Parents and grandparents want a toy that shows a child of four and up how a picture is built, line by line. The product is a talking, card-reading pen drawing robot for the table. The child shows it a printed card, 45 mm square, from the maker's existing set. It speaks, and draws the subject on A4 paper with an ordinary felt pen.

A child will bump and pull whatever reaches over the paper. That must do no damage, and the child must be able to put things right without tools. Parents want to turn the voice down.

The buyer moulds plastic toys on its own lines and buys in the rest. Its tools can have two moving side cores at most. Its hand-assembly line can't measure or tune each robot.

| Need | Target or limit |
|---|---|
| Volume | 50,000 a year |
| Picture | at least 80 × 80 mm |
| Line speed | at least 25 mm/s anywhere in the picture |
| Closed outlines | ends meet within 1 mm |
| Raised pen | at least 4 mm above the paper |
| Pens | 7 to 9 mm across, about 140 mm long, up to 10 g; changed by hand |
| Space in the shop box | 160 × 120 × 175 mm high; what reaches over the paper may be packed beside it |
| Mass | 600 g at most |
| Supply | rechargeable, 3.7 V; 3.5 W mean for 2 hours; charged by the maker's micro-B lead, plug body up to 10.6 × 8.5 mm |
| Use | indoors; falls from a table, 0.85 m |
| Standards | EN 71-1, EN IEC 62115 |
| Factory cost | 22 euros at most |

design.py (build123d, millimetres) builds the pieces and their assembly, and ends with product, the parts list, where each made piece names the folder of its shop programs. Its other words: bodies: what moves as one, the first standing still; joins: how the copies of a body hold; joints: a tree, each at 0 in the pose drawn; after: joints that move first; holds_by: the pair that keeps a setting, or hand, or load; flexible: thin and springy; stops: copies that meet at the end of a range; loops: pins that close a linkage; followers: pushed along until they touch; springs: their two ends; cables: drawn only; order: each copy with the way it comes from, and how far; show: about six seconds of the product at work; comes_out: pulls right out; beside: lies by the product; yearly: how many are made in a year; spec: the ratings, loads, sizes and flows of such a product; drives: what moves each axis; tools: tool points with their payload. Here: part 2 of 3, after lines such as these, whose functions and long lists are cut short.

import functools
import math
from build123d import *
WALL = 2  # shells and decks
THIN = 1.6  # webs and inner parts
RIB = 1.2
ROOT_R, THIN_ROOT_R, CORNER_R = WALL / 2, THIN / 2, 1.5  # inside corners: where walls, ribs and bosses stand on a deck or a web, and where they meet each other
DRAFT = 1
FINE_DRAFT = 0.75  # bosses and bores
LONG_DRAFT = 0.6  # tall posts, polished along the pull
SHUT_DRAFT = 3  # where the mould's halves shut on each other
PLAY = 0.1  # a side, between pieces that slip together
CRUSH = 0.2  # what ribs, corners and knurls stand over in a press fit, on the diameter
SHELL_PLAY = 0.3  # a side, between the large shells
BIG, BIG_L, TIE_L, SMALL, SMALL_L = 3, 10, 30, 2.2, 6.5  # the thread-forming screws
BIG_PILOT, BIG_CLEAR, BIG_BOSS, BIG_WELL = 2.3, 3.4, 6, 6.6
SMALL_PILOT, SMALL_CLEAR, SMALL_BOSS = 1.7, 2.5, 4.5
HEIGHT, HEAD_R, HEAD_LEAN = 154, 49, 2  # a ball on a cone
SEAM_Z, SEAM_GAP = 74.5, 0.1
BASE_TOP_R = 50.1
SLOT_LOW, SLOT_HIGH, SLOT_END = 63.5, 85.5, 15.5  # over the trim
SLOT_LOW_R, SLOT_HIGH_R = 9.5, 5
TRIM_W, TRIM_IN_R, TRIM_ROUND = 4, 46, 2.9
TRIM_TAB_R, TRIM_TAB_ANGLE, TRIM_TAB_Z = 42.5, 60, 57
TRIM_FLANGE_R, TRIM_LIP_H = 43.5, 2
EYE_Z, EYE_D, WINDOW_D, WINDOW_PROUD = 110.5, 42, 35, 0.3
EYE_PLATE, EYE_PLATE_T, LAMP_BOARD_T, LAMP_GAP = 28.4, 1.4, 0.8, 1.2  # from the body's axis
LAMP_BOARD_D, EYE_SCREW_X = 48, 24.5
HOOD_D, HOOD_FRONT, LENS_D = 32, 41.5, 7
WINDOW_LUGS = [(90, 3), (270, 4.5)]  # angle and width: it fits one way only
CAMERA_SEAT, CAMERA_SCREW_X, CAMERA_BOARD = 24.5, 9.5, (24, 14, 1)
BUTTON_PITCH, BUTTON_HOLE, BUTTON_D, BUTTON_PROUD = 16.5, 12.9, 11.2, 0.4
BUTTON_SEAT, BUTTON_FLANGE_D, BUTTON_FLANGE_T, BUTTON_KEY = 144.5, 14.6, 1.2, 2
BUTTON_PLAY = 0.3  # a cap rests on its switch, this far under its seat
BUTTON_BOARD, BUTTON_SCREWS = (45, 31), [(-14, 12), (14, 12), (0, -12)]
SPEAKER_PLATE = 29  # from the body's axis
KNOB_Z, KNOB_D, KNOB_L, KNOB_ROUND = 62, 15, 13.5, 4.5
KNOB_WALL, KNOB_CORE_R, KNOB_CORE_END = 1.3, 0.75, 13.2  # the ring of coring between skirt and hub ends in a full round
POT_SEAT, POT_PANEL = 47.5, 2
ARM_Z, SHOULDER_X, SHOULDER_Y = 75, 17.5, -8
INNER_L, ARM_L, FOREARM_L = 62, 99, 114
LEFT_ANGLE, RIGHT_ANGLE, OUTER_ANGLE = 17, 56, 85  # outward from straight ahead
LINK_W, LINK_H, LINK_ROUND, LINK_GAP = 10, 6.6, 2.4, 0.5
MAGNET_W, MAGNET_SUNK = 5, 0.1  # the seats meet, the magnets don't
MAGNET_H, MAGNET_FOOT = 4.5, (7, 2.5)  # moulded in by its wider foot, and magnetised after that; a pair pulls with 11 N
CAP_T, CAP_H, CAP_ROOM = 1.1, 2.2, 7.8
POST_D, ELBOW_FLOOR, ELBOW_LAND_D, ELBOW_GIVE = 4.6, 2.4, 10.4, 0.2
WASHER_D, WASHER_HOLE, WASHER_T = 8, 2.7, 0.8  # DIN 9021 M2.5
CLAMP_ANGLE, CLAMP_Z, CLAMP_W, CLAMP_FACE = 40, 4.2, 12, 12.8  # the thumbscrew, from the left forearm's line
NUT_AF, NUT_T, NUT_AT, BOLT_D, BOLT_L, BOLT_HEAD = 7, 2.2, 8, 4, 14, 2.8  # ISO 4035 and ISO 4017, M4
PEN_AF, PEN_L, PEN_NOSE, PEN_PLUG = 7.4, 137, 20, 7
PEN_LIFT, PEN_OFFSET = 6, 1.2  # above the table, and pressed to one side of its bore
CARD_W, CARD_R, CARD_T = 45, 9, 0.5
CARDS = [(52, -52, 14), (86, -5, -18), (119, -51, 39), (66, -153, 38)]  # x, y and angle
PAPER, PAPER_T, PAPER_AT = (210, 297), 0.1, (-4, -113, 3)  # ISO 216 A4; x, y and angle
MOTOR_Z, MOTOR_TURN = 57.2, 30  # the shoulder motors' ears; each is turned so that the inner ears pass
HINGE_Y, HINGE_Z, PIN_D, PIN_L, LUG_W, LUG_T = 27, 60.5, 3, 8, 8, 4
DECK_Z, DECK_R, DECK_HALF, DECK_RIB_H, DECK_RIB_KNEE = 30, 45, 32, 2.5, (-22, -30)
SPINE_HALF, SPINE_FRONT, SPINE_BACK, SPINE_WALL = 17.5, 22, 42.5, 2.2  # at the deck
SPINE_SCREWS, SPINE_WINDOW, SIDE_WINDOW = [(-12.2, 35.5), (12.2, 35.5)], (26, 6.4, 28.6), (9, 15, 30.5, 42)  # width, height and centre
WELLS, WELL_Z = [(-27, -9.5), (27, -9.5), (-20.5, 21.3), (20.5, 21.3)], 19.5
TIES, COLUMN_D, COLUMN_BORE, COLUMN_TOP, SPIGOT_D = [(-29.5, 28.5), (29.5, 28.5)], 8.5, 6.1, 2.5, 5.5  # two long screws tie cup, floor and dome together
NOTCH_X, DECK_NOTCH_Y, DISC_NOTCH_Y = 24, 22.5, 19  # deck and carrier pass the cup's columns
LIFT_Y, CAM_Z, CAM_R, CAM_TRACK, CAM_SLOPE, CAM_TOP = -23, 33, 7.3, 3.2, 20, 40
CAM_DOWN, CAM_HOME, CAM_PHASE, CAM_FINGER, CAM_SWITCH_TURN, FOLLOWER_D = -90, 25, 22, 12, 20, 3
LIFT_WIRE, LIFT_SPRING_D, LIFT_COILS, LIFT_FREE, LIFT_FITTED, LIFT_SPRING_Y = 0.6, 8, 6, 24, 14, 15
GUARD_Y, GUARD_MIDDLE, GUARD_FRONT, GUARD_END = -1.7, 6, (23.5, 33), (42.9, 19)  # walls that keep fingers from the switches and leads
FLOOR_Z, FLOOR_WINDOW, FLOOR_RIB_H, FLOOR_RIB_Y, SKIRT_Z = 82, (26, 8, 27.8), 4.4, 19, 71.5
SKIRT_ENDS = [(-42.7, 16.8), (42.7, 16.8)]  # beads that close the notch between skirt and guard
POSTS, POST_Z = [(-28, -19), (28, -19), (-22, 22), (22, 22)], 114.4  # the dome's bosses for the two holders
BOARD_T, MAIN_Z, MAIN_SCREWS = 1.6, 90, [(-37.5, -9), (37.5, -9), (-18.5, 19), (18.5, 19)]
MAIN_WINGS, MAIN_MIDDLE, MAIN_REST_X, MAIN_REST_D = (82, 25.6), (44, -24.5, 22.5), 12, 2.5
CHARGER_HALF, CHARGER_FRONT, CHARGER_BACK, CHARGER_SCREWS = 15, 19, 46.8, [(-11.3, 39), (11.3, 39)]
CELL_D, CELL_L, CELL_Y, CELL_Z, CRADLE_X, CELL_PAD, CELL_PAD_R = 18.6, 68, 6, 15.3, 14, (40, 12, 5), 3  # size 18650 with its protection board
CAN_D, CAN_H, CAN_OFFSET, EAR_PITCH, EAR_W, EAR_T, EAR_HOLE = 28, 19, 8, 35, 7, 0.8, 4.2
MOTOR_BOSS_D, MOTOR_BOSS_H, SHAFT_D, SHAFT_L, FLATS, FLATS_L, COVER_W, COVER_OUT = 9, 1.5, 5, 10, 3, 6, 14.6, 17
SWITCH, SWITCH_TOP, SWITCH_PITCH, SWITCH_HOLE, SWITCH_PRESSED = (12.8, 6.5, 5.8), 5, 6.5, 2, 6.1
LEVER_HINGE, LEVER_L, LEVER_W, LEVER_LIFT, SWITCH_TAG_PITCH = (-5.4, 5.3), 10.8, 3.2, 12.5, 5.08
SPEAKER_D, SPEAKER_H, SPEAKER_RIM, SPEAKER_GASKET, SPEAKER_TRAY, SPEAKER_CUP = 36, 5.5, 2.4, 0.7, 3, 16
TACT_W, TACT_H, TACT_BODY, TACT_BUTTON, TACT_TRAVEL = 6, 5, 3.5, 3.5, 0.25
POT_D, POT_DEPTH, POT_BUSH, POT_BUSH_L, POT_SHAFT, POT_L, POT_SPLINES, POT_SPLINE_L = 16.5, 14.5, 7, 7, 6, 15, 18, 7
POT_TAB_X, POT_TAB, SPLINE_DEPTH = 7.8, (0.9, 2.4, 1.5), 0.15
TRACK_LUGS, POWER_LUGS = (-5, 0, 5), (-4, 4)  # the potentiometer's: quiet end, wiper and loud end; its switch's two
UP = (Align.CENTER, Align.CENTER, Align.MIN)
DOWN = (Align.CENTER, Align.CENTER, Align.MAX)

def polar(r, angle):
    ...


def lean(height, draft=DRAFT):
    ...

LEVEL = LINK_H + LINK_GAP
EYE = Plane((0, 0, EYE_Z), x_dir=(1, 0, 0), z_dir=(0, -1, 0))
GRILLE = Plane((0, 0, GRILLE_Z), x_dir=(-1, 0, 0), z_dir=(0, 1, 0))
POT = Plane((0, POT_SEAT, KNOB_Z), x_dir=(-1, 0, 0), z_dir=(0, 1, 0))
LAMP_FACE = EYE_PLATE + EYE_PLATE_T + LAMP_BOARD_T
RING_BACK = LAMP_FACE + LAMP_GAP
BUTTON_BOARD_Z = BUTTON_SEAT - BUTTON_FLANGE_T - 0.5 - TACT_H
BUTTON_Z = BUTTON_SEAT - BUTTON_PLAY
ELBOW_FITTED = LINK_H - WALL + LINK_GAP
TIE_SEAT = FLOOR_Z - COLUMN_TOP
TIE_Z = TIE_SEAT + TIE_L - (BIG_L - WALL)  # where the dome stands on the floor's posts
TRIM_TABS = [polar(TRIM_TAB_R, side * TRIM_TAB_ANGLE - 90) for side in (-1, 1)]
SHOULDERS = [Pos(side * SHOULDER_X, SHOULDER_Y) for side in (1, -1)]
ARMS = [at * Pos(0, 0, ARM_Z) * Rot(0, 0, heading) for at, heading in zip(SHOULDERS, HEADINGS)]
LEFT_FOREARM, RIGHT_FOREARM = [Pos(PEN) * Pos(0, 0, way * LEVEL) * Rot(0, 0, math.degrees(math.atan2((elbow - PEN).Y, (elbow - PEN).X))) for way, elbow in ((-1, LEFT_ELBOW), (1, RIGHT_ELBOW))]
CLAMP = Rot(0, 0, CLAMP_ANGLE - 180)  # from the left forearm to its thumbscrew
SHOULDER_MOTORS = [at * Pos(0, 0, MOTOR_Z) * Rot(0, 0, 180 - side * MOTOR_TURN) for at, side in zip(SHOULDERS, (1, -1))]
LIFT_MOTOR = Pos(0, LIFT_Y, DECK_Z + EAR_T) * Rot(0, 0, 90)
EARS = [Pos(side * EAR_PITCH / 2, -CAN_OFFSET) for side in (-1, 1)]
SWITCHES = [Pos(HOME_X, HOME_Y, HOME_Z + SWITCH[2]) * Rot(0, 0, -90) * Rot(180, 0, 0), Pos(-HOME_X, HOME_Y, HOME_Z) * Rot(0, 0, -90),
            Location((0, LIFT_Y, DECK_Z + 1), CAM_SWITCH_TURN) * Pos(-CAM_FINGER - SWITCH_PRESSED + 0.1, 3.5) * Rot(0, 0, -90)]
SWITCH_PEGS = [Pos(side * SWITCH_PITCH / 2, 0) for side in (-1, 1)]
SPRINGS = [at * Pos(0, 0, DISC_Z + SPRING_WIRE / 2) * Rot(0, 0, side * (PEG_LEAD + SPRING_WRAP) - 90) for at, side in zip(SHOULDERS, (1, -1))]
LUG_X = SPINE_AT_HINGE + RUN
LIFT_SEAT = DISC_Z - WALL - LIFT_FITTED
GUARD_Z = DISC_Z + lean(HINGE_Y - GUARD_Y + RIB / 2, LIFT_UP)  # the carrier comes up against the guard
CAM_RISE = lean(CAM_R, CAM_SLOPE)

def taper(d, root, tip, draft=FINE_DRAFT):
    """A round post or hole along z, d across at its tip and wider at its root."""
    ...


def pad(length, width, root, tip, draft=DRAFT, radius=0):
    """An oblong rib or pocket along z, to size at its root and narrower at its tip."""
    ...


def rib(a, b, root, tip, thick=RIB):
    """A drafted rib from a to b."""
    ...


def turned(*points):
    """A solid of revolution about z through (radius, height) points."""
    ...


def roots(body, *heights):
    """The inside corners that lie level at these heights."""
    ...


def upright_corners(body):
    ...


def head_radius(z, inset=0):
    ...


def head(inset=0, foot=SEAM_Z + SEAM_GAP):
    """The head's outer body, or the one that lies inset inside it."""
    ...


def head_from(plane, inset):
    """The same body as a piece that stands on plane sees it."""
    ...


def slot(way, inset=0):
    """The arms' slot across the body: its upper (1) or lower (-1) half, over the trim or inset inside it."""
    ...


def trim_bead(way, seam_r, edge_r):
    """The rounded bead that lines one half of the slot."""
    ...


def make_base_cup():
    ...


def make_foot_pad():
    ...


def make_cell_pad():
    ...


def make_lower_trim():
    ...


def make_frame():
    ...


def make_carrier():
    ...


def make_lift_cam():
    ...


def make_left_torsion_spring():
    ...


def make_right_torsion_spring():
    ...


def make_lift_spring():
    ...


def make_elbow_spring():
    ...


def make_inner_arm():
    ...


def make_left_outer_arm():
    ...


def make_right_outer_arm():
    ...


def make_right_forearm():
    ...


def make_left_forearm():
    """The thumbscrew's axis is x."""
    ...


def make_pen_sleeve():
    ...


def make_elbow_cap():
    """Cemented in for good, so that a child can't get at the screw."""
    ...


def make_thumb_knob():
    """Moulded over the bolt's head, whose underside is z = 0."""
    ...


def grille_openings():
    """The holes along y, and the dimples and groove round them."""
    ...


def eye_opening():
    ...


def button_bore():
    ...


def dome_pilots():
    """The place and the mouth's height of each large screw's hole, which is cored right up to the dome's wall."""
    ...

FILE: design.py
def make_dome():
    with BuildPart() as inside:
        add(head(WALL, SEAM_Z - 1))
        add([Pos(*spot) * taper(BIG_BOSS, HEIGHT, mouth) for spot, mouth, _ in dome_pilots()], mode=Mode.SUBTRACT)
        add([rib(tie, tie * 1.25, HEIGHT, TIE_Z + 2, 1) for tie in map(Vector, TIES)], mode=Mode.SUBTRACT)  # blades to the wall
        with Locations(*BUTTON_SCREWS):
            add(taper(SMALL_BOSS, HEIGHT, BUTTON_BOARD_Z), mode=Mode.SUBTRACT)
        with GridLocations(BUTTON_PITCH, 0, 3, 1):  # the buttons' guides
            add(taper(BUTTON_HOLE + 2 * WALL, HEIGHT, BUTTON_SEAT, DRAFT), mode=Mode.SUBTRACT)
    with BuildPart() as dome:
        add(head())
        add(inside.part, mode=Mode.SUBTRACT)
        add([slot(1), eye_opening()], mode=Mode.SUBTRACT)
        with GridLocations(BUTTON_PITCH, 0, 3, 1):
            add(button_bore(), mode=Mode.SUBTRACT)
        with Locations(*[(side * BUTTON_PITCH, side * BUTTON_HOLE / 2) for side in (-1, 1)]):  # keyways
            add(pad(BUTTON_KEY + 0.4, 2 * WALL + 2, BUTTON_SEAT, BUTTON_SEAT + 2.5), mode=Mode.SUBTRACT)
        add([Pos(*spot) * taper(BIG_PILOT - 0.3, mouth, end, LONG_DRAFT) for spot, mouth, end in dome_pilots()], mode=Mode.SUBTRACT)
        with Locations(*BUTTON_SCREWS):
            add(taper(SMALL_PILOT, BUTTON_BOARD_Z, BUTTON_BOARD_Z + 10), mode=Mode.SUBTRACT)
        holes, marks = grille_openings()
        add([*holes, *marks], mode=Mode.SUBTRACT)
    return dome.part


def button(x):
    """The cap that stands at x on the crown; z = 0 is the top of its flange."""
    crown = lambda inset: Pos(-x, 0, -BUTTON_Z) * Rot(0, 0, 90) * head(inset)
    with BuildPart() as cap:
        add(taper(BUTTON_D, 0, 12, DRAFT))
        add(crown(-BUTTON_PROUD), mode=Mode.INTERSECT)
        fillet([e for e in cap.faces().filter_by(GeomType.PLANE, reverse=True).sort_by(Axis.Z)[-1].outer_wire().edges() if e.length > 8], 0.7)
        add([taper(BUTTON_HOLE - 0.3, 0, 2.8 + BUTTON_PLAY), taper(BUTTON_FLANGE_D, 0, -BUTTON_FLANGE_T, 0)])
        if x:
            with Locations((0, BUTTON_HOLE / 2 - 0.2)):
                Box(BUTTON_KEY, 1.8, 2.2, align=UP)
        add(taper(BUTTON_D - 2 * THIN, -BUTTON_FLANGE_T, 12, DRAFT) & crown(THIN - BUTTON_PROUD), mode=Mode.SUBTRACT)
        add(taper(2.4, 12, BUTTON_BOARD_Z + TACT_H - BUTTON_Z) & crown(0.5))  # the pin on the switch
    return cap.part


def make_middle_button():
    return button(0)


def make_side_button():
    return button(BUTTON_PITCH)


def make_upper_trim():
    flange, lip = FLOOR_Z + THIN + PLAY, head_radius(SLOT_HIGH + TRIM_LIP_H, WALL) - SHELL_PLAY
    with BuildPart() as inner:  # a flange over the head floor's rim, and a lip inside the dome
        add(turned((TRIM_FLANGE_R, flange), (TRIM_IN_R + 0.5, flange), (TRIM_IN_R + 0.5, SLOT_HIGH), (lip, SLOT_HIGH), (lip, SLOT_HIGH + TRIM_LIP_H),
                   (lip - RIB, SLOT_HIGH + TRIM_LIP_H), (lip - RIB, SLOT_HIGH), (TRIM_FLANGE_R, SLOT_HIGH)))
        split(bisect_by=Plane.XZ.offset(SLOT_HIGH_R + 1 - SLOT_END), keep=Keep.TOP)
    with BuildPart() as trim:
        add(trim_bead(1, head_radius(SLOT_HIGH), head_radius(SLOT_HIGH) + lean(SLOT_HIGH - SEAM_Z, FINE_DRAFT)))
        add(inner.part)
    return trim.part


def floor_back():
    """What lies behind the slot's ends."""
    return Pos(0, SLOT_END + 0.3 + 60) * pad(200, 120, FLOOR_Z + THIN, GUARD_Z - 1, SHUT_DRAFT)


def guard():
    """Walls that hang from the floor: a braced one between the hubs, and one round each switch that ends on the skirt."""
    walls = [rib((-GUARD_MIDDLE, GUARD_Y), (GUARD_MIDDLE, GUARD_Y), FLOOR_Z, GUARD_Z), rib((0, GUARD_Y), (0, GUARD_Y + 8), FLOOR_Z, GUARD_Z)]
    for side in (-1, 1):
        start, corner = [(side * x, GUARD_Y) for x in GUARD_FRONT]
        walls += [rib(start, corner, FLOOR_Z, GUARD_Z), rib(corner, (side * GUARD_END[0], GUARD_END[1]), FLOOR_Z, GUARD_Z), Pos(*corner) * taper(RIB + 0.1, FLOOR_Z, GUARD_Z)]
    return walls


def make_head_floor():
    top, back = FLOOR_Z + THIN, WALL + SHELL_PLAY
    with BuildPart() as skirt:  # it backs the seam between dome and cup
        add(turned((BASE_TOP_R, FLOOR_Z), (BASE_TOP_R, SKIRT_Z), (head_radius(SKIRT_Z, back + THIN), SKIRT_Z), (head_radius(FLOOR_Z, back + THIN), FLOOR_Z)))
        with Locations(*SKIRT_ENDS):
            add(taper(WALL + 0.2, FLOOR_Z, SKIRT_Z))
        add(floor_back(), mode=Mode.INTERSECT)
    with BuildPart() as outline:
        add(head(back, GUARD_Z - 1))
        add(floor_back(), mode=Mode.INTERSECT)
        add(taper(2 * (TRIM_IN_R - SHELL_PLAY), GUARD_Z - 1, top, 0))
    with BuildPart() as floor:
        add([taper(2 * (BASE_TOP_R + WALL), FLOOR_Z, top, 0), skirt.part, *guard()])
        fillet([e for e in upright_corners(floor.part) if not SLOT_END < e.center().Y < SKIRT_ENDS[0][1]], CORNER_R)
        fillet(roots(floor.part, FLOOR_Z), THIN_ROOT_R)
        add(outline.part, mode=Mode.INTERSECT)
        with Locations(*TIES):
            add(taper(COLUMN_D, top, TIE_Z + 1.2))
        with Locations(*MAIN_SCREWS):
            add(taper(SMALL_BOSS, top, MAIN_Z))
        with Locations((-MAIN_REST_X, -FLOOR_RIB_Y), (MAIN_REST_X, -FLOOR_RIB_Y)):  # they bear the main board as its front plugs are pushed in
            add(taper(MAIN_REST_D, top, MAIN_Z))
        for side, (x, y) in zip((-1, 1), TIES):
            add([rib((x, y), (x, -y), top, top + FLOOR_RIB_H), rib((-x, side * FLOOR_RIB_Y), (x, side * FLOOR_RIB_Y), top, top + FLOOR_RIB_H)])
        fillet([e for e in upright_corners(floor.part) if e.center().Z > top], CORNER_R)
        fillet(roots(floor.part, top), THIN_ROOT_R)
        with Locations(*TIES):  # a bore for the column's spigot, and a socket for the dome's boss
            add([taper(SPIGOT_D - 0.3, FLOOR_Z, TIE_Z - WALL), taper(BIG_CLEAR, TIE_Z - WALL, TIE_Z, 0), taper(BIG_BOSS + 2 * PLAY, TIE_Z + 2, TIE_Z, 8)], mode=Mode.SUBTRACT)
        with Locations(*MAIN_SCREWS):
            add(taper(SMALL_PILOT, MAIN_Z, top), mode=Mode.SUBTRACT)
        with BuildSketch(Plane.XY.offset(FLOOR_Z)):
            with Locations((0, FLOOR_WINDOW[2])):
                RectangleRounded(*FLOOR_WINDOW[:2], 1.5)
            with Locations(*SPINE_SCREWS):
                Circle(BIG_CLEAR / 2)
        extrude(amount=THIN, mode=Mode.SUBTRACT)
    return floor.part


def holder_plate(plane, post, d, back, thick):
    """A holder's plate with its two forks, which are screwed to the dome's bosses."""
    x, depth = map(abs, post)
    height = POST_Z + THIN / 2 - plane.origin.Z
    with BuildPart() as plate:
        with BuildSketch(Plane.XY.offset(back)):
            Circle(d / 2)
            with Locations((0, height - 3)):
                RectangleRounded(2 * x + 7, 13, 2)
        extrude(amount=thick)
        with Locations((-x, height), (x, height)):
            add(pad(6.9, THIN + 2 * lean(back - depth, FINE_DRAFT), back, depth - 3, FINE_DRAFT))
        with BuildSketch(Plane.XZ):
            with Locations((-x, depth - 3), (x, depth - 3)):
                SlotCenterToCenter(6, BIG + 2 * PLAY, rotation=90)
        extrude(amount=10, both=True, mode=Mode.SUBTRACT)
    return plate.part


def make_camera_holder():
    face, throat = EYE_PLATE + EYE_PLATE_T, LAMP_FACE + 0.5
    with BuildPart() as holder:
        add(taper(HOOD_D - 0.4, face, HEAD_R))  # the hood that keeps the lamps out of the lens
        add(head_from(EYE, THIN), mode=Mode.INTERSECT)
        add(holder_plate(EYE, POSTS[0], HOOD_D + 5, EYE_PLATE, EYE_PLATE_T))
        add(turned((0, EYE_PLATE), (HOOD_D / 2 - 1.4, EYE_PLATE), (HOOD_D / 2 - 1.6, HOOD_FRONT - 3), (HOOD_D / 2 - 2.6, HOOD_FRONT - 3), (LENS_D / 2 + 1.4, throat - 1), (0, throat - 1)), mode=Mode.SUBTRACT)
        with Locations((-CAMERA_SCREW_X, 0), (CAMERA_SCREW_X, 0)):
            add(taper(SMALL_BOSS, HOOD_FRONT - 2, CAMERA_SEAT))
            add(taper(SMALL_PILOT, CAMERA_SEAT, CAMERA_SEAT + 8), mode=Mode.SUBTRACT)
        add(turned((0, EYE_PLATE), (LENS_D / 2 + PLAY, EYE_PLATE), (LENS_D / 2 + PLAY, throat + 0.3), (HOOD_D / 2 - 1.3, HOOD_FRONT), (HOOD_D / 2 - 1.2, HEAD_R), (0, HEAD_R)), mode=Mode.SUBTRACT)  # the black funnel behind the window
        with Locations((-EYE_SCREW_X, 0, face), (EYE_SCREW_X, 0, face)):
            Hole(SMALL_CLEAR / 2, EYE_PLATE_T)
    return holder.part


def window_lugs(more=0):
    return [Rot(0, 0, angle) * Pos(WINDOW_D / 2 + 0.75, 0) * pad(3.5 + 2 * more, width + 2 * more, LAMP_FACE, RING_BACK + 0.6 + 2 * more, 0) for angle, width in WINDOW_LUGS]


def make_light_ring():
    with BuildPart() as ring:
        add(taper(EYE_D - 0.4, RING_BACK, HEAD_R + 2))
        add(head_from(EYE, -PLAY), mode=Mode.INTERSECT)
        for side in (-1, 1):  # screw bosses, on ribs that stop against the dome
            with Locations((side * EYE_SCREW_X, 0)):
                add([taper(SMALL_BOSS, RING_BACK, LAMP_FACE + 5.4), taper(SMALL_BOSS, RING_BACK, LAMP_FACE, 0)])
            add(rib((side * (EYE_D / 2 - 1), 0), (side * (EYE_SCREW_X - 1.2), 0), RING_BACK, HEAD_R - 5, 2.6) & head_from(EYE, WALL + PLAY))
        with Locations((-EYE_SCREW_X, 0), (EYE_SCREW_X, 0)):
            add(taper(SMALL_PILOT + 0.15, LAMP_FACE, LAMP_FACE + 5.4), mode=Mode.SUBTRACT)
        add([taper(WINDOW_D + 2 * PLAY, RING_BACK, HEAD_R + 2), *window_lugs(PLAY)], mode=Mode.SUBTRACT)
    return ring.part


def window_room():
    with BuildPart() as room:
        add(taper(HOOD_D + 0.2, LAMP_FACE, HEAD_R + 2))
        add(head_from(EYE, THIN - WINDOW_PROUD), mode=Mode.INTERSECT)
        fillet([e for e in room.faces().filter_by(GeomType.CONE).sort_by(SortBy.AREA)[-1].edges() if min((e @ 0).Z, (e @ 1).Z) > LAMP_FACE + 1], THIN_ROOT_R)
    return room.part


def make_eye_window():
    with BuildPart() as window:
        add(taper(WINDOW_D, LAMP_FACE, HEAD_R + 2))
        add(head_from(EYE, -WINDOW_PROUD), mode=Mode.INTERSECT)
        add(window_lugs())
        add(window_room(), mode=Mode.SUBTRACT)
    return window.part


def make_speaker_holder():
    bore = SPEAKER_D - 2 * SPEAKER_RIM
    with BuildPart() as holder:
        add(taper(bore + 2 * RIB, SPEAKER_PLATE, HEAD_R))  # the duct to the grille
        add(head_from(GRILLE, WALL + 0.2), mode=Mode.INTERSECT)
        add(holder_plate(GRILLE, POSTS[-1], SPEAKER_D + 3.2, SPEAKER_PLATE, THIN))
        add(taper(SPEAKER_D + 3.2, SPEAKER_PLATE, SPEAKER_PLATE - 2.2, 0))
        add([taper(SPEAKER_D + 2 * PLAY, SPEAKER_PLATE - 2.2, SPEAKER_PLATE, 3), taper(bore - 0.3, SPEAKER_PLATE, HEAD_R)], mode=Mode.SUBTRACT)
    return holder.part


def make_volume_knob():
    """On the potentiometer's axis, whose seat is z = 0."""
    foot, mouth = POT_L + 1.4 - KNOB_L, POT_L - POT_SPLINE_L
    skirt, hub = KNOB_D / 2 - KNOB_WALL, POT_SHAFT / 2 + KNOB_WALL
    with BuildPart() as knob:
        add(taper(KNOB_D - 0.4, foot, foot + KNOB_L, DRAFT))
        fillet(knob.edges().sort_by(Axis.Z)[-1], KNOB_ROUND)
        with BuildSketch(Plane.XZ) as coring:
            Polygon((0, foot), (skirt, foot), (skirt - lean(KNOB_CORE_END - foot), KNOB_CORE_END), (hub + lean(KNOB_CORE_END - mouth), KNOB_CORE_END), (hub, mouth), (0, mouth), align=None)
            fillet(coring.vertices().group_by(Axis.Y)[-1], KNOB_CORE_R)
        revolve(axis=Axis.Z, mode=Mode.SUBTRACT)
        for depth in (0, POT_SPLINE_L):  # teeth that crush into the shaft's 18 splines, with round flutes between them
            bore, pitch = (POT_SHAFT - CRUSH) / 2 + lean(depth, LONG_DRAFT), 360 / POT_SPLINES
            with BuildSketch(Plane.XY.offset(POT_L - depth)):
                with BuildLine():
                    for k in range(POT_SPLINES):
                        ThreePointArc(polar(bore - SPLINE_DEPTH, (k - 0.5) * pitch), polar(bore, k * pitch), polar(bore - SPLINE_DEPTH, (k + 0.5) * pitch))
                make_face()
        loft(ruled=True, mode=Mode.SUBTRACT)
        add(taper(POT_SHAFT - 0.6, mouth, mouth + 0.9, 30), mode=Mode.SUBTRACT)
    return knob.part


def make_card():
    with BuildPart() as card:
        with BuildSketch():
            RectangleRounded(CARD_W, CARD_W, CARD_R)
        extrude(amount=CARD_T)
    return card.part


# ---------------------------------------------------------------- boards


def make_main_board():
    width, front, back = MAIN_MIDDLE
    with BuildPart() as board:
        with BuildSketch() as outline:
            Rectangle(*MAIN_WINGS)
            with Locations((0, (front + back) / 2)):
                Rectangle(width, back - front)
            fillet(outline.vertices(), 1.5)
            with Locations(*MAIN_SCREWS):
                Circle(SMALL_CLEAR / 2, mode=Mode.SUBTRACT)
        extrude(amount=BOARD_T)
    return board.part


def make_charging_board():
    with BuildPart() as board:
        with BuildSketch() as outline:
            with Locations((0, (CHARGER_FRONT + CHARGER_BACK) / 2)):
                Rectangle(2 * CHARGER_HALF, CHARGER_BACK - CHARGER_FRONT)
            with Locations(*[Location((side * 5.5, CHARGER_BACK), -side * 20) * Pos(side * 10, 5) for side in (-1, 1)]):  # the corners follow the cup's wall
                Rectangle(20, 10, mode=Mode.SUBTRACT)
            with Locations(*CHARGER_SCREWS):
                Circle(SMALL_CLEAR / 2, mode=Mode.SUBTRACT)
        extrude(amount=BOARD_T)
    return board.part


def make_button_board():
    with BuildPart() as board:
        with BuildSketch():
            RectangleRounded(*BUTTON_BOARD, 4)
            with Locations(*BUTTON_SCREWS):
                Circle(SMALL_CLEAR / 2, mode=Mode.SUBTRACT)
        extrude(amount=BOARD_T)
    return board.part


def make_lamp_board():
    with BuildPart() as board:
        with BuildSketch() as outline:
            Circle(LAMP_BOARD_D / 2)
            SlotCenterToCenter(2 * EYE_SCREW_X, 7)
            fillet([v for v in outline.vertices() if abs(v.X) < LAMP_BOARD_D / 2 and abs(v.Y) > 1], 0.6)
            Circle(HOOD_D / 2 + PLAY, mode=Mode.SUBTRACT)
            with Locations((-EYE_SCREW_X, 0), (EYE_SCREW_X, 0)):
                Circle(SMALL_CLEAR / 2, mode=Mode.SUBTRACT)
        extrude(amount=LAMP_BOARD_T)
    return board.part


# ---------------------------------------------------------------- bought parts


def tapping_screw(d, length):
    with BuildPart() as screw:
        add(turned((0, -length), (0.1 * d, -length), (d / 2, 0.8 * d - length), (d / 2, 0), (0.95 * d, 0), (0.95 * d, 0.48 * d), (0.63 * d, 0.83 * d), (0, 0.83 * d)))
        with Locations(Location((0, 0, 0.4 * d), 0), Location((0, 0, 0.4 * d), 90)):
            Box(d, 0.2 * d, d, align=UP, mode=Mode.SUBTRACT)
    return screw.part


def make_case_screw():
    return tapping_screw(BIG, BIG_L)


def make_dome_screw():
    return tapping_screw(BIG, TIE_L)


def make_small_screw():
    return tapping_screw(SMALL, SMALL_L)


def make_elbow_washer():
    with BuildPart() as washer:
        Cylinder(WASHER_D / 2, WASHER_T, align=UP)
        Hole(WASHER_HOLE / 2)
    return washer.part


def make_hinge_pin():
    with BuildPart() as pin:
        Cylinder(PIN_D / 2, PIN_L, align=UP)
        chamfer(pin.edges().filter_by(GeomType.CIRCLE), 0.3)
        with BuildSketch(Plane.XY.offset(0.4)):  # the knurl, which lies in the carrier's lug
            with PolarLocations((PIN_D + CRUSH) / 2 - 0.25, 12):
                RegularPolygon(0.25, 4)
        extrude(amount=LUG_T - 1)
    return pin.part


def make_clamp_bolt():
    with BuildPart() as bolt:
        with BuildSketch():
            RegularPolygon(NUT_AF / 2, 6, major_radius=False)
        extrude(amount=BOLT_HEAD)
        Cylinder(BOLT_D / 2, BOLT_L, align=DOWN)
        chamfer(bolt.edges().sort_by(Axis.Z)[0], 0.45)
    return bolt.part


def make_clamp_nut():
    with BuildPart() as nut:
        with BuildSketch():
            RegularPolygon(NUT_AF / 2, 6, major_radius=False)
            Circle(BOLT_D / 2, mode=Mode.SUBTRACT)
        extrude(amount=NUT_T)
    return nut.part


def make_magnet():
    """z = 0 is the coupling's seat."""
    with BuildPart() as magnet:
        with Locations((0, 0, -MAGNET_SUNK - MAGNET_H)):
            Box(MAGNET_W, MAGNET_W, MAGNET_H, align=UP)
            Box(MAGNET_W, *MAGNET_FOOT, align=UP)
    return magnet.part


def make_felt_pen():
    with BuildPart() as pen:
        with BuildSketch(Plane.XY.offset(PEN_NOSE)) as barrel:
            RegularPolygon(PEN_AF / 2, 6, major_radius=False, rotation=30)
            fillet(barrel.vertices(), 1.5)
        extrude(amount=PEN_L - PEN_NOSE - PEN_PLUG)
        add(turned((0, 0), (0.5, 0), (1.2, 1.5), (1.3, 5), (2.1, 5), (2.4, 12), (3.1, PEN_NOSE), (0, PEN_NOSE)))
        with Locations((0, 0, PEN_L)):
            Cylinder(3.1, PEN_PLUG, align=DOWN)
        fillet(pen.edges().sort_by(Axis.Z)[-1], 0.8)
    return pen.part


def make_paper():
    with BuildPart() as sheet:
        Box(*PAPER, PAPER_T, align=UP)
    return sheet.part


def make_cell():
    with BuildPart() as cell:
        Cylinder(CELL_D / 2, CELL_L)
        fillet(cell.edges().filter_by(GeomType.CIRCLE), 0.8)
    return cell.part


def make_stepper_motor():
    with BuildPart() as motor:
        with Locations((0, -CAN_OFFSET)):
            Cylinder(CAN_D / 2, CAN_H, align=DOWN)
        fillet(motor.edges().group_by(Axis.Z)[0], 0.8)
        with BuildSketch():
            with Locations((0, -CAN_OFFSET)):
                SlotOverall(EAR_PITCH + EAR_W, EAR_W)
            with Locations(*EARS):
                Circle(EAR_HOLE / 2, mode=Mode.SUBTRACT)
        extrude(amount=-EAR_T)
        Cylinder(MOTOR_BOSS_D / 2, MOTOR_BOSS_H, align=UP)
        Cylinder(SHAFT_D / 2 + 0.05, 12, mode=Mode.SUBTRACT)  # the shaft's bearing
    return motor.part


def make_stepper_cover():
    with BuildPart() as cover:
        with Locations((0, -CAN_OFFSET - COVER_OUT, 1 - CAN_H)):
            Box(COVER_W, COVER_OUT, CAN_H - 2.5, align=(Align.CENTER, Align.MIN, Align.MIN))
        fillet(cover.edges().filter_by(Axis.Z), 1)
        with Locations((0, -CAN_OFFSET)):
            Cylinder(CAN_D / 2, CAN_H, align=DOWN, mode=Mode.SUBTRACT)
    return cover.part


def make_stepper_shaft():
    with BuildPart() as shaft:
        with Locations((0, 0, SHAFT_L)):
            Cylinder(SHAFT_D / 2, SHAFT_L + 5.5, align=DOWN)
        with Locations(*[(0, side * (FLATS + SHAFT_D) / 2, SHAFT_L) for side in (-1, 1)]):
            Box(SHAFT_D, SHAFT_D, FLATS_L, align=DOWN, mode=Mode.SUBTRACT)
    return shaft.part

def make_home_switch():
    length, height, thick = SWITCH
    with BuildPart() as case:
        with Locations((0, SWITCH_TOP - height / 2)):
            Box(length, height, thick, align=UP)
        chamfer(case.edges().filter_by(Axis.Z), 0.4)
        with Locations(*SWITCH_PEGS):
            Hole(SWITCH_HOLE / 2)
        with Locations((-1.5, SWITCH_TOP - 1.4, thick / 2)):
            Box(2.5, 2.8, 1.7, mode=Mode.SUBTRACT)  # the plunger's guide
        with Locations((*LEVER_HINGE, thick / 2)):
            Cylinder(0.65, LEVER_W + 0.2, mode=Mode.SUBTRACT)
    return case.part


def make_home_switch_lever():
    with BuildPart() as lever:
        with Locations(Location((*LEVER_HINGE, SWITCH[2] / 2), LEVER_LIFT)):
            Cylinder(0.6, LEVER_W)
            Box(LEVER_L, 0.3, LEVER_W, align=(Align.MIN, Align.CENTER, Align.CENTER))
        with Locations(Location((-1.5, SWITCH_TOP + 0.03, SWITCH[2] / 2), (90, 0, 0))):
            Cylinder(0.8, 2.06)  # the plunger, which follows the lever
    return lever.part


def make_home_switch_terminals():
    with BuildPart() as tabs:
        with Locations((0, SWITCH_TOP - SWITCH[1], SWITCH[2] / 2)):
            with GridLocations(SWITCH_TAG_PITCH, 0, 3, 1):
                Box(0.5, 3.5, 1.2, align=(Align.CENTER, Align.MAX, Align.CENTER))
    return tabs.part


def make_speaker():
    rim, floor, g = SPEAKER_D / 2 - SPEAKER_RIM, 14.5, -SPEAKER_GASKET
    with BuildPart() as basket:
        add(turned((0, -SPEAKER_TRAY), (floor, -SPEAKER_TRAY), (rim - 0.8, g), (rim, g), (rim, 0), (SPEAKER_D / 2, 0), (SPEAKER_D / 2, g - 0.5), (rim - 0.3, g - 0.5), (floor + 0.4, -SPEAKER_TRAY - 0.5),
                   (SPEAKER_CUP / 2, -SPEAKER_TRAY - 0.5), (SPEAKER_CUP / 2, -SPEAKER_H), (0, -SPEAKER_H)))
        with PolarLocations(floor - 3.2, 6):
            Hole(1.5)
        with Locations((0, 3.2 - floor, -SPEAKER_TRAY - 0.5)):
            Box(6, 5, 0.6, align=DOWN)  # the solder tags
    return basket.part


def make_speaker_cone():
    rim, g = SPEAKER_D / 2 - SPEAKER_RIM, -SPEAKER_GASKET
    front = [(0, -0.7), (3, -1.1), (5.8, -2.15), (rim - 3.3, g + 0.25), (rim - 0.02, g + 0.25)]
    with BuildPart() as cone:
        add(turned(*front, *[(r, z - 0.25) for r, z in reversed(front)]))
    return cone.part


def make_camera_module():
    with BuildPart() as camera:
        Box(*CAMERA_BOARD, align=DOWN)
        Box(8.5, 8.5, 4, align=UP)
        Cylinder(LENS_D / 2, 7.5, align=UP)
        with Locations((0, 0, 8.3)):
            Sphere(2, mode=Mode.SUBTRACT)  # the lens
        with Locations((-CAMERA_SCREW_X, 0), (CAMERA_SCREW_X, 0)):
            Hole(SMALL_CLEAR / 2)
    return camera.part


def make_tact_switch():
    with BuildPart() as body:
        Box(TACT_W, TACT_W, TACT_BODY, align=UP)
        with GridLocations(7.4, 4.5, 2, 2):
            Box(1.6, 0.7, 0.3, align=UP)
        with Locations((0, 0, TACT_BODY)):
            Hole(TACT_BUTTON / 2 + 0.1, 0.8 + TACT_TRAVEL)
    return body.part


def make_tact_plunger():
    with BuildPart() as plunger:
        with Locations((0, 0, TACT_H)):
            Cylinder(TACT_BUTTON / 2, TACT_H - TACT_BODY + 0.8, align=DOWN)
    return plunger.part


def make_potentiometer():
    with BuildPart() as body:
        Cylinder(POT_D / 2, POT_DEPTH, align=DOWN)
        fillet(body.edges().sort_by(Axis.Z)[0], 0.8)
        with Locations((0, -6.25, -2.6)):  # the track's board and its three lugs
            Box(14, 12.5, 1.4)
        with Locations(*[(x, -8.75, -3.55) for x in TRACK_LUGS]):
            Box(2.2, 17.5, 0.5)
        with Locations(*[(x, 0, -POT_DEPTH) for x in POWER_LUGS]):  # the switch's lugs
            Box(2.2, 0.5, 4, align=DOWN)
        Cylinder(POT_BUSH / 2, POT_BUSH_L, align=UP)
        with Locations((POT_TAB_X, 0, -0.5)):  # the locating tab
            Box(*POT_TAB[:2], POT_TAB[2] + 0.5, align=UP)
        with Locations((0, 0, POT_BUSH_L)):
            Hole(POT_SHAFT / 2 + 0.06, POT_BUSH_L + 1.5)
    return body.part


def make_potentiometer_shaft():
    with BuildPart() as shaft:
        with Locations((0, 0, POT_L)):
            Cylinder(POT_SHAFT / 2, POT_L + 1.4, align=DOWN)
            chamfer(shaft.edges().sort_by(Axis.Z)[-1], 0.5)
            Box(1, 10, POT_SPLINE_L, align=DOWN, mode=Mode.SUBTRACT)
            with PolarLocations(POT_SHAFT / 2, POT_SPLINES, 180 / POT_SPLINES):
                Box(0.5, 0.4, POT_SPLINE_L, align=DOWN, mode=Mode.SUBTRACT)
    return shaft.part


def make_potentiometer_nut():
    with BuildPart() as nut:
        Cylinder(5.8, 0.5, align=UP)  # with its washer
        with BuildSketch():
            RegularPolygon(5, 6, major_radius=False)
        extrude(amount=2.5)
        Hole(POT_BUSH / 2)
    return nut.part


# ---------------------------------------------------------------- assembly

FLIP = Rot(180, 0, 0)
FOREARMS = [LEFT_FOREARM * Pos(FOREARM_L, 0) * FLIP, RIGHT_FOREARM * Pos(FOREARM_L, 0)]  # the elbows' eyes, cap side up
COLLAR = LEFT_FOREARM * CLAMP
THUMB = COLLAR * Pos(PEN_AF / 2 - PEN_OFFSET + BOLT_L, 0, CLAMP_Z) * Rot(0, 90, 0)
PEN_AT = COLLAR * Pos(-PEN_OFFSET, 0, PEN_LIFT + LEVEL - ARM_Z)
MOTORS = [*SHOULDER_MOTORS, LIFT_MOTOR]
SHAFTS = [*(arm * Pos(0, 0, MOTOR_Z - ARM_Z) for arm in ARMS), Pos(LIFT_MOTOR.position)]
SPEAKER = GRILLE.location * Pos(0, 0, SPEAKER_PLATE) * Rot(0, 0, 180)
BUTTON_X = (0, BUTTON_PITCH, -BUTTON_PITCH)

if __name__ == "__main__":
    case_screw, dome_screw, small_screw = make_case_screw(), make_dome_screw(), make_small_screw()
    motor, cover, shaft = make_stepper_motor(), make_stepper_cover(), make_stepper_shaft()
    switch, lever, terminals = make_home_switch(), make_home_switch_lever(), make_home_switch_terminals()
    inner_arm, spring, magnet, cap, washer, pin = make_inner_arm(), make_elbow_spring(), make_magnet(), make_elbow_cap(), make_elbow_washer(), make_hinge_pin()
    side_button, tact, plunger, card = make_side_button(), make_tact_switch(), make_tact_plunger(), make_card()
    eye, pot, post_top = EYE.location, POT.location, ELBOW_FLOOR - LINK_H / 2
    assembly = Compound(children=[
        Location() * make_base_cup(),  # Base cup-1
        Pos(0, 0, PAPER_T) * make_foot_pad(),  # Foot pad-1
        Location() * make_lower_trim(),  # Lower trim-1
        *[Pos(tab.X, tab.Y, TRIM_TAB_Z + THIN) * small_screw for tab in TRIM_TABS],  # Trim screw
        Location((0, CELL_Y, CELL_Z), (0, 90, 0)) * make_cell(),  # Cell-1
        Pos(0, CELL_Y, DECK_Z - WALL - CELL_PAD[2]) * make_cell_pad(),  # Cell pad-1
        Pos(0, 0, WELL_Z) * make_charging_board(),  # Charging board-1
        *[Pos(x, y, WELL_Z + BOARD_T) * small_screw for x, y in CHARGER_SCREWS],  # Charger screw
        pot * make_potentiometer(),  # Potentiometer-1
        pot * make_potentiometer_shaft(),  # Potentiometer shaft-1
        pot * Pos(0, 0, POT_PANEL) * make_potentiometer_nut(),  # Potentiometer nut-1
        pot * make_volume_knob(),  # Volume knob-1
        Location() * make_frame(),  # Frame-1
        *[Pos(x, y, WELL_Z - THIN) * FLIP * case_screw for x, y in WELLS],  # Base screw
        *[place * motor for place in MOTORS],  # Stepper motor
        *[place * cover for place in MOTORS],  # Stepper cover
        *[place * shaft for place in SHAFTS],  # Stepper shaft
        *[place * ear * Pos(0, 0, -EAR_T) * FLIP * case_screw for place in SHOULDER_MOTORS for ear in EARS],  # Motor screw
        *[LIFT_MOTOR * ear * case_screw for ear in EARS],  # Motor screw
        Pos(0, LIFT_Y) * make_lift_cam(),  # Lift cam-1
        *[place * switch for place in SWITCHES],  # Home switch
        *[place * lever for place in SWITCHES],  # Home switch lever
        *[place * terminals for place in SWITCHES],  # Home switch terminals
        Pos(0, LIFT_SPRING_Y, LIFT_SEAT) * make_lift_spring(),  # Lift spring-1
        Location() * make_carrier(),  # Carrier-1
        *[Location((side * (LUG_X + LUG_T), HINGE_Y, HINGE_Z), (0, -side * 90, 0)) * pin for side in (1, -1)],  # Hinge pin
        SPRINGS[0] * make_left_torsion_spring(),  # Left torsion spring-1
        SPRINGS[1] * make_right_torsion_spring(),  # Right torsion spring-1
        *[arm * inner_arm for arm in ARMS],  # Inner arm
        *[arm * Pos(INNER_L, 0) * magnet for arm in ARMS],  # Magnet
        *[arm * Pos(INNER_L, 0) * FLIP * magnet for arm in ARMS],  # Magnet
        ARMS[0] * Pos(INNER_L, 0) * make_left_outer_arm(),  # Left outer arm-1
        ARMS[1] * Pos(INNER_L, 0) * make_right_outer_arm(),  # Right outer arm-1
        COLLAR * make_left_forearm(),  # Left forearm-1
        RIGHT_FOREARM * make_right_forearm(),  # Right forearm-1
        *[elbow * Pos(0, 0, -LINK_H / 2 - ELBOW_FITTED) * spring for elbow in FOREARMS],  # Elbow spring
        *[elbow * Pos(0, 0, post_top) * washer for elbow in FOREARMS],  # Elbow washer
        *[elbow * Pos(0, 0, post_top + WASHER_T) * small_screw for elbow in FOREARMS],  # Elbow screw
        *[elbow * Pos(0, 0, LINK_H / 2 - CAP_H) * cap for elbow in FOREARMS],  # Elbow cap
        COLLAR * make_pen_sleeve(),  # Pen sleeve-1
        COLLAR * Pos(NUT_AT, 0, CLAMP_Z) * Rot(0, 90, 0) * make_clamp_nut(),  # Clamp nut-1
        THUMB * make_clamp_bolt(),  # Clamp bolt-1
        THUMB * make_thumb_knob(),  # Thumb knob-1
        PEN_AT * make_felt_pen(),  # Felt pen-1
        Location() * make_head_floor(),  # Head floor-1
        *[Pos(x, y, FLOOR_Z + THIN) * case_screw for x, y in SPINE_SCREWS],  # Spine screw
        Pos(0, 0, MAIN_Z) * make_main_board(),  # Main board-1
        *[Pos(x, y, MAIN_Z + BOARD_T) * small_screw for x, y in MAIN_SCREWS],  # Main board screw
        Location() * make_upper_trim(),  # Upper trim-1
        Location() * make_dome(),  # Dome-1
        *[Pos(x, y, TIE_SEAT) * FLIP * dome_screw for x, y in TIES],  # Dome screw
        *[Pos(x, y, POST_Z) * FLIP * case_screw for x, y in POSTS],  # Holder screw
        Pos(0, 0, BUTTON_Z) * make_middle_button(),  # Middle button-1
        *[Rot(0, 0, angle) * Pos(BUTTON_PITCH, 0, BUTTON_Z) * side_button for angle in (0, 180)],  # Side button
        Pos(0, 0, BUTTON_BOARD_Z - BOARD_T) * make_button_board(),  # Button board-1
        *[Pos(x, 0, BUTTON_BOARD_Z) * tact for x in BUTTON_X],  # Tact switch
        *[Pos(x, 0, BUTTON_BOARD_Z) * plunger for x in BUTTON_X],  # Tact plunger
        *[Pos(x, y, BUTTON_BOARD_Z - BOARD_T) * FLIP * small_screw for x, y in BUTTON_SCREWS],  # Button board screw
        eye * make_camera_holder(),  # Camera holder-1
        eye * Pos(0, 0, CAMERA_SEAT) * make_camera_module(),  # Camera module-1
        *[eye * Pos(side * CAMERA_SCREW_X, 0, CAMERA_SEAT - CAMERA_BOARD[2]) * FLIP * small_screw for side in (-1, 1)],  # Camera screw
        eye * Pos(0, 0, LAMP_FACE - LAMP_BOARD_T) * make_lamp_board(),  # Lamp board-1
        eye * make_eye_window(),  # Eye window-1
        eye * make_light_ring(),  # Light ring-1
        *[eye * Pos(side * EYE_SCREW_X, 0, EYE_PLATE) * FLIP * small_screw for side in (-1, 1)],  # Eye screw
        GRILLE.location * make_speaker_holder(),  # Speaker holder-1
        SPEAKER * make_speaker(),  # Speaker-1
        SPEAKER * make_speaker_cone(),  # Speaker cone-1
        *[Location((x, y, PAPER_T), angle) * card for x, y, angle in CARDS],  # Card
        Location(PAPER_AT[:2], PAPER_AT[2]) * make_paper(),  # Paper-1
    ])


# ---------------------------------------------------------------- product

# Middles of the sockets on the boards
SOCKETS = {"left motor": (30, 8.3), "right motor": (-30, 8.3), "lift motor": (13, 8.3), "knob": (-15.5, 8.3), "supply": (-6, 8.3), "left switch": (11.5, 14.5), "right switch": (-12, 14.5),
           "lift switch": (-6, 14.5), "buttons": (28, -9), "lamps": (17, -20), "speaker": (-17.5, -20), "camera": (0, -20)}
CELL_SOCKET, OUTPUT_SOCKET, BUTTON_SOCKET, LAMP_PADS, LAMP_PAD_PITCH = (7, 28), (-7, 28), (0, 9.5), polar(21.7, 45), 3.6
SUPPLY_PINS = ["VBAT", "GND"]  # at both ends of the supply lead, which runs pin for pin
PLUG_H, RISER_Y, LOOP_Z, CORE_D, POWER_CORE_D = 5, 27.2, 107, 0.9, 1.3
MOTOR_CORES, SWITCH_CORES, PAIR = ("blue", "pink", "yellow", "orange", "red"), ("white", "black"), ("red", "black")
KNOB_CORES, BUTTON_CORES = ("black", "yellow", "white"), ("red", "white", "yellow", "green", "black")


def xyz(place):
    return [round(v, 3) for v in (place.position if isinstance(place, Location) else Vector(place))]


def along(place, direction=(0, 0, 1)):
    return xyz((place * Pos(direction)).position - place.position)


def copies(name, *numbers):
    return [f"{name}-{n}" for n in numbers]


def lead(d, colours, stops, moving=0, tags=None):
    """A lead with one core of each colour, side by side through stops. Its corners are rounded; the first few stops ride on the carrier.

    tags: the terminal that each core is soldered to, beside the first stop. The cores gather after the first corner."""
    points, count = [Vector(xyz(stop)) for stop in stops], len(colours)
    ways = [(b - a).normalized() for a, b in zip(points, points[1:])]
    spread = d / 2 / math.sin(math.pi / count) if count > 1 else 0
    through = [(0, points[0], 0)]
    for k, (corner, a, b) in enumerate(zip(points[1:], ways, ways[1:]), 1):
        back = (3.3 * d + spread) * math.tan(math.radians(a.get_angle(b)) / 2)
        through += [(k, corner - a * back, k - 1), (k, corner + b * back, k)]
    through.append((len(ways), points[-1], len(ways) - 1))
    across = [Plane(points[-1], z_dir=ways[-1]).x_dir]  # the cores keep their places round each bend
    for b, a in zip(ways[::-1], ways[-2::-1]):
        across.insert(0, across[0] - (a + b) * (across[0].dot(a) / (1 + a.dot(b))))
    aside = lambda leg, n: across[leg].rotate(Axis((0, 0, 0), ways[leg]), 360 * n / count) * spread
    apart = lambda k, n: Vector(xyz(tags[n])) - points[0] if tags and k < 2 else Vector()
    return [{"d": d, "finish": colour + " plastic", "through": [["carrier" if k < moving else "frame", xyz(p + aside(leg, n) + apart(k, n)), xyz(ways[leg])] for k, p, leg in through]}
            for n, colour in enumerate(colours)]


def plug(socket, top, aside=0):
    """Down from the height top into a socket of the main board, or into the pins that lie aside of its middle."""
    x, y = SOCKETS[socket]
    return [(x + aside, y, top), (x + aside, y, MAIN_Z + BOARD_T + PLUG_H)]


def riser(x, socket, top=LOOP_Z, aside=0):
    """Up the spine at x, on between the main board and the speaker, and over to a socket."""
    return [(x, RISER_Y, FLOOR_Z + 2), (x, RISER_Y - 3, MAIN_Z + 1), (x, RISER_Y - 3 - lean(top - MAIN_Z, 9), top), *plug(socket, top, aside)]


def into_spine(side, x, y, z):
    """Between a column and the spine, in by the side window, and up at x."""
    return [(side * (NOTCH_X - 3), SPINE_FRONT - 1, z), (side * (NOTCH_X - 3), y, z), (side * x, y, z), (side * x, RISER_Y, z + 14)]


def motor_lead(k, side, socket):
    leaves = lambda out: SHOULDER_MOTORS[k] * Pos(0, -CAN_OFFSET - COVER_OUT - out, 4 - CAN_H)
    return lead(CORE_D, MOTOR_CORES, [leaves(0), leaves(6), *into_spine(side, 11.2, RISER_Y + 2, 42), *riser(side * 11.2, socket)], 2)


def switch_tag(k, out=0):
    return SWITCHES[k] * Pos(0, -5 - out, SWITCH[2] / 2)


def switch_tags(k):
    """The normally open terminal, and the common one under the lever's hinge."""
    return [switch_tag(k), switch_tag(k) * Pos(-SWITCH_TAG_PITCH, 0)]


def switch_lead(k, side, socket):
    x, y = switch_tag(k, 4).position.X, DISC_NOTCH_Y + 2
    return lead(CORE_D, SWITCH_CORES, [switch_tag(k), switch_tag(k, 4), (x, y, ARM_Z - 1), (x, y, 47), *into_spine(side, 8, 32.5, 47), *riser(side * 8, socket, LOOP_Z - 4)], 3, switch_tags(k))


def deck_lead(side, socket, top):
    """Back along the deck's edge, under the shoulder motor."""
    return [(side * (DECK_HALF + 0.5), 18, DECK_Z + 2), *into_spine(side, 5.4, 32.5, 37), *riser(side * 5.4, socket, top)]


def moulded(folder, finish, material="ABS"):
    return {"folder": folder, "material": material, "finish": finish}


def bought(name, material, finish, grams, **more):
    return {"bought": name, "material": material, "finish": finish, "grams": grams, **more}


def put(names, direction, travel):
    return {"put": [names] if isinstance(names, str) else names, "from": list(direction), "travel": travel}


def stroke(x, y, seconds, down=True):
    move = {}
    for name, side, shoulder, drawn in zip(("left shoulder", "right shoulder"), (1, -1), SHOULDERS, (LEFT_ANGLE, RIGHT_ANGLE)):
        reach = Vector(x, y) - shoulder.position
        fold = math.acos((ARM_L**2 + reach.length**2 - FOREARM_L**2) / (2 * ARM_L * reach.length))
        move[name] = round(math.degrees(math.atan2(side * reach.X, -reach.Y) + fold) - drawn, 1)
    drop = (PEN_LIFT - 3 * PAPER_T) * (HINGE_Y - LIFT_Y + CAM_R) / (HINGE_Y - y)
    move["lift cam"] = round(math.degrees(math.asin(polar(1, CAM_PHASE).Y - drop / CAM_RISE)) - CAM_PHASE, 1) if down else CAM_HOME
    return {"move": move, "seconds": round(seconds, 2)}


def stepper(n):
    return [f"Stepper {part}-{n}" for part in ("motor", "cover", "shaft")]


def home_switch(n):
    return [f"Home switch{part}-{n}" for part in ("", " lever", " terminals")]


GREEN, BLACK, SILVER = "#2fc2a2 plastic", "black plastic", "silver paint"
STEPPER = "small geared stepper 5 V, 1:64, can 28 mm, shaft 5 mm"
MICROSWITCH = "subminiature microswitch with lever, 13 x 6, 1 A, PCB, light action 0.25 N"
TACT = "tactile switch 6 x 6 x 5, surface mount, 1.6 N"
POTENTIOMETER = "rotary potentiometer 16 mm, 10k log, splined shaft 15, M7, switch 1 A"
LOUDSPEAKER = "small loudspeaker 36 x 5.5, 8 ohm, 0.5 W"
ABOVE, BELOW, FRONT, BEHIND = (0, 0, 1), (0, 0, -1), (0, -1, 0), (0, 1, 0)
FISH, DRAW_SPEED = [(-48, -163), (-37, -152), (-22, -152), (-9, -161), (2, -152), (2, -174), (-9, -165), (-22, -174), (-37, -174), (-48, -163)], 35  # mm a second
BUTTONS = ["Middle button-1", "Side button-1", "Side button-2"]
LEVERS = [("left switch", "carrier", "Inner arm-1"), ("right switch", "carrier", "Inner arm-2"), ("lift switch", "frame", "Lift cam-1")]

product = {
    "name": "Card-reading a children's toy",
    "yearly": 50000,
    "pieces": {
        "Base cup": moulded("base_cup", GREEN),
        "Dome": moulded("dome", GREEN),
        "Lower trim": moulded("lower_trim", SILVER),
        "Upper trim": moulded("upper_trim", SILVER),
        "Frame": moulded("frame", BLACK),
        "Head floor": moulded("head_floor", BLACK),
        "Carrier": moulded("carrier", GREEN),
        "Lift cam": moulded("lift_cam", "white plastic", "acetal (POM)"),
        "Inner arm": moulded("inner_arm", GREEN),
        "Left outer arm": moulded("left_outer_arm", GREEN),
        "Right outer arm": moulded("right_outer_arm", GREEN),
        "Left forearm": moulded("left_forearm", GREEN),
        "Right forearm": moulded("right_forearm", GREEN),
        "Elbow cap": moulded("elbow_cap", GREEN),
        "Pen sleeve": moulded("pen_sleeve", GREEN),
        "Thumb knob": moulded("thumb_knob", GREEN),
        "Middle button": moulded("middle_button", GREEN),
        "Side button": moulded("side_button", GREEN),
        "Volume knob": moulded("volume_knob", GREEN),
        "Light ring": moulded("light_ring", "#d5d2f2 plastic", "PC"),
        "Eye window": moulded("eye_window", "#26262b clear", "PC"),
        "Camera holder": moulded("camera_holder", BLACK),
        "Speaker holder": moulded("speaker_holder", BLACK),
        **{f"{side} torsion spring": {"folder": f"{side.lower()}_torsion_spring", "material": "stainless spring steel 301", "finish": "stainless steel", "flexible": True} for side in ("Left", "Right")},
        **{f"{name} spring": {"folder": f"{name.lower()}_spring", "material": "stainless steel 304", "finish": "stainless steel"} for name in ("Lift", "Elbow")},
        "Foot pad": {"folder": "foot_pad", "material": "rubber", "finish": "black rubber"},
        "Cell pad": {"folder": "cell_pad", "material": "foam", "finish": "black foam"},
        "Card": {"folder": "card", "material": "card", "finish": "#faf7ec card"},
        **{f"{name} board": {"folder": f"{name.lower()}_board", "material": "FR4", "finish": "green"} for name in ("Main", "Charging", "Button", "Lamp")},
        "Stepper motor": bought(STEPPER, "zinc steel", "zinc steel", 38),
        "Stepper cover": bought(STEPPER, "abs", "blue plastic", 1),
        "Stepper shaft": bought(STEPPER, "steel", "steel", 2),
        "Home switch": bought(MICROSWITCH, "pbt", BLACK, 0.45),
        "Home switch lever": bought(MICROSWITCH, "stainless steel 301", "stainless steel", 0.1),
        "Home switch terminals": bought(MICROSWITCH, "brass", "silver-plated", 0.07),
        "Tact switch": bought(TACT, "pa6", BLACK, 0.25),
        "Tact plunger": bought(TACT, "pom", "grey plastic", 0.03),
        "Potentiometer": bought(POTENTIOMETER, "zinc steel", "zinc steel", 9, threads=[{"male": True, "d": POT_BUSH, "pitch": 0.75, "from": [0, 0, 1], "to": [0, 0, POT_BUSH_L]}]),
        "Potentiometer shaft": bought(POTENTIOMETER, "aluminium", "aluminium", 1.2),
        "Potentiometer nut": bought("panel nut M7 x 0.75 with washer", "nickel brass", "nickel", 0.8, threads=[{"male": False, "d": POT_BUSH, "pitch": 0.75, "from": [0, 0, 0], "to": [0, 0, 2.5]}]),
        "Speaker": bought(LOUDSPEAKER, "zinc steel", "zinc steel", 8.7),
        "Speaker cone": bought(LOUDSPEAKER, "polyester film", "black", 0.3),
        "Camera module": bought("VGA camera module 3.3 V 0.1 W, serial output, with 10-way flat cable", "FR4", BLACK, 1.5),
        "Cell": bought("lithium-ion cell 18650, 3.7 V 2.6 Ah, with protection, thermistor and 3-way lead", "steel", "blue plastic", 48),
        "Magnet": bought(f"neodymium stepped block magnet {MAGNET_FOOT[0]} x {MAGNET_W} x {MAGNET_H}, face {MAGNET_W} x {MAGNET_W}, N42, nickel plated", "neodymium", "nickel", 1.03),
        "Felt pen": bought(f"hexagonal felt pen, 8 x {PEN_L}", "PP", BLACK, 6),
        "Paper": bought("drawing paper A4, 80 g/m2", "paper", "white", 5, prop=True),
        "Hinge pin": bought(f"knurled pin {PIN_D} x {PIN_L}, straight knurl over half its length", "steel", "nickel", 0.45),
        "Clamp bolt": {"bought": f"ISO4017 M{BOLT_D}x{BOLT_L}"},
        "Clamp nut": {"bought": f"ISO4035 M{BOLT_D}"},
        "Elbow washer": bought(f"large washer DIN 9021 M2.5, {WASHER_D} x {WASHER_T}, zinc steel", "mild steel", "zinc steel", 0.28),
        "Dome screw": {"bought": f"TAPPING {BIG}x{TIE_L}"},
        **{f"{name} screw": {"bought": f"TAPPING {BIG}x{BIG_L}"} for name in ("Base", "Motor", "Spine", "Holder")},
        **{f"{name} screw": {"bought": f"TAPPING {SMALL}x{SMALL_L}"} for name in ("Trim", "Charger", "Elbow", "Main board", "Button board", "Camera", "Eye")},
    },
    "bodies": {
        "frame": ["Base cup-1"],
        "carrier": ["Carrier-1", *copies("Hinge pin", 1, 2), *copies("Stepper motor", 1, 2), *copies("Stepper cover", 1, 2), *copies("Motor screw", 1, 2, 3, 4), *copies("Home switch", 1, 2),
                    *copies("Home switch terminals", 1, 2), "Left torsion spring-1", "Right torsion spring-1"],
        "cam": ["Lift cam-1", "Stepper shaft-3"],
        "left arm": ["Inner arm-1", "Stepper shaft-1", *copies("Magnet", 1, 3), "Left outer arm-1", "Elbow spring-1", "Elbow washer-1", "Elbow screw-1"],
        "right arm": ["Inner arm-2", "Stepper shaft-2", *copies("Magnet", 2, 4), "Right outer arm-1", "Elbow spring-2", "Elbow washer-2", "Elbow screw-2"],
        "left forearm": ["Left forearm-1", "Elbow cap-1", "Pen sleeve-1", "Clamp nut-1"],
        "thumbscrew": ["Clamp bolt-1", "Thumb knob-1"],
        "pen": ["Felt pen-1"],
        "right forearm": ["Right forearm-1", "Elbow cap-2"],
        "knob": ["Volume knob-1", "Potentiometer shaft-1"],
        **{name: [f"Home switch lever-{n}"] for n, (name, _, _) in enumerate(LEVERS, 1)},
        **{f"button {n}": [cap] for n, cap in enumerate(BUTTONS, 1)},
        **{f"plunger {n}": [f"Tact plunger-{n}"] for n in (1, 2, 3)},
    },
    "joins": [
        ["Foot pad-1", "Base cup-1", "glue"], ["Foot pad-1", "Paper-1", "rests"], ["Cell pad-1", "Frame-1", "glue"], ["Speaker-1", "Speaker holder-1", "glue"], ["Upper trim-1", "Dome-1", "glue"],
        *[[f"Hinge pin-{n}", "Carrier-1", "press"] for n in (1, 2)],
        *[[f"Home switch-{n}", seat, "press"] for n, seat in enumerate(("Carrier-1", "Carrier-1", "Frame-1"), 1)],
        *[[f"Stepper shaft-{n}", hub, "press"] for n, hub in enumerate(("Inner arm-1", "Inner arm-2", "Lift cam-1"), 1)],
        *[[arm, f"Magnet-{n}", "overmould"] for n, arm in enumerate(("Inner arm-1", "Inner arm-2", "Left outer arm-1", "Right outer arm-1"), 1)],
        ["Magnet-1", "Magnet-3", "magnet"], ["Magnet-2", "Magnet-4", "magnet"],  # the linkage lifts off here by hand or at a knock, which is no joint below
        ["Elbow cap-1", "Left forearm-1", "glue"], ["Elbow cap-2", "Right forearm-1", "glue"], ["Pen sleeve-1", "Left forearm-1", "glue"],
        ["Thumb knob-1", "Clamp bolt-1", "overmould"], ["Volume knob-1", "Potentiometer shaft-1", "press"],
        *[[f"Tact switch-{n}", "Button board-1", "solder"] for n in (1, 2, 3)],
    ],
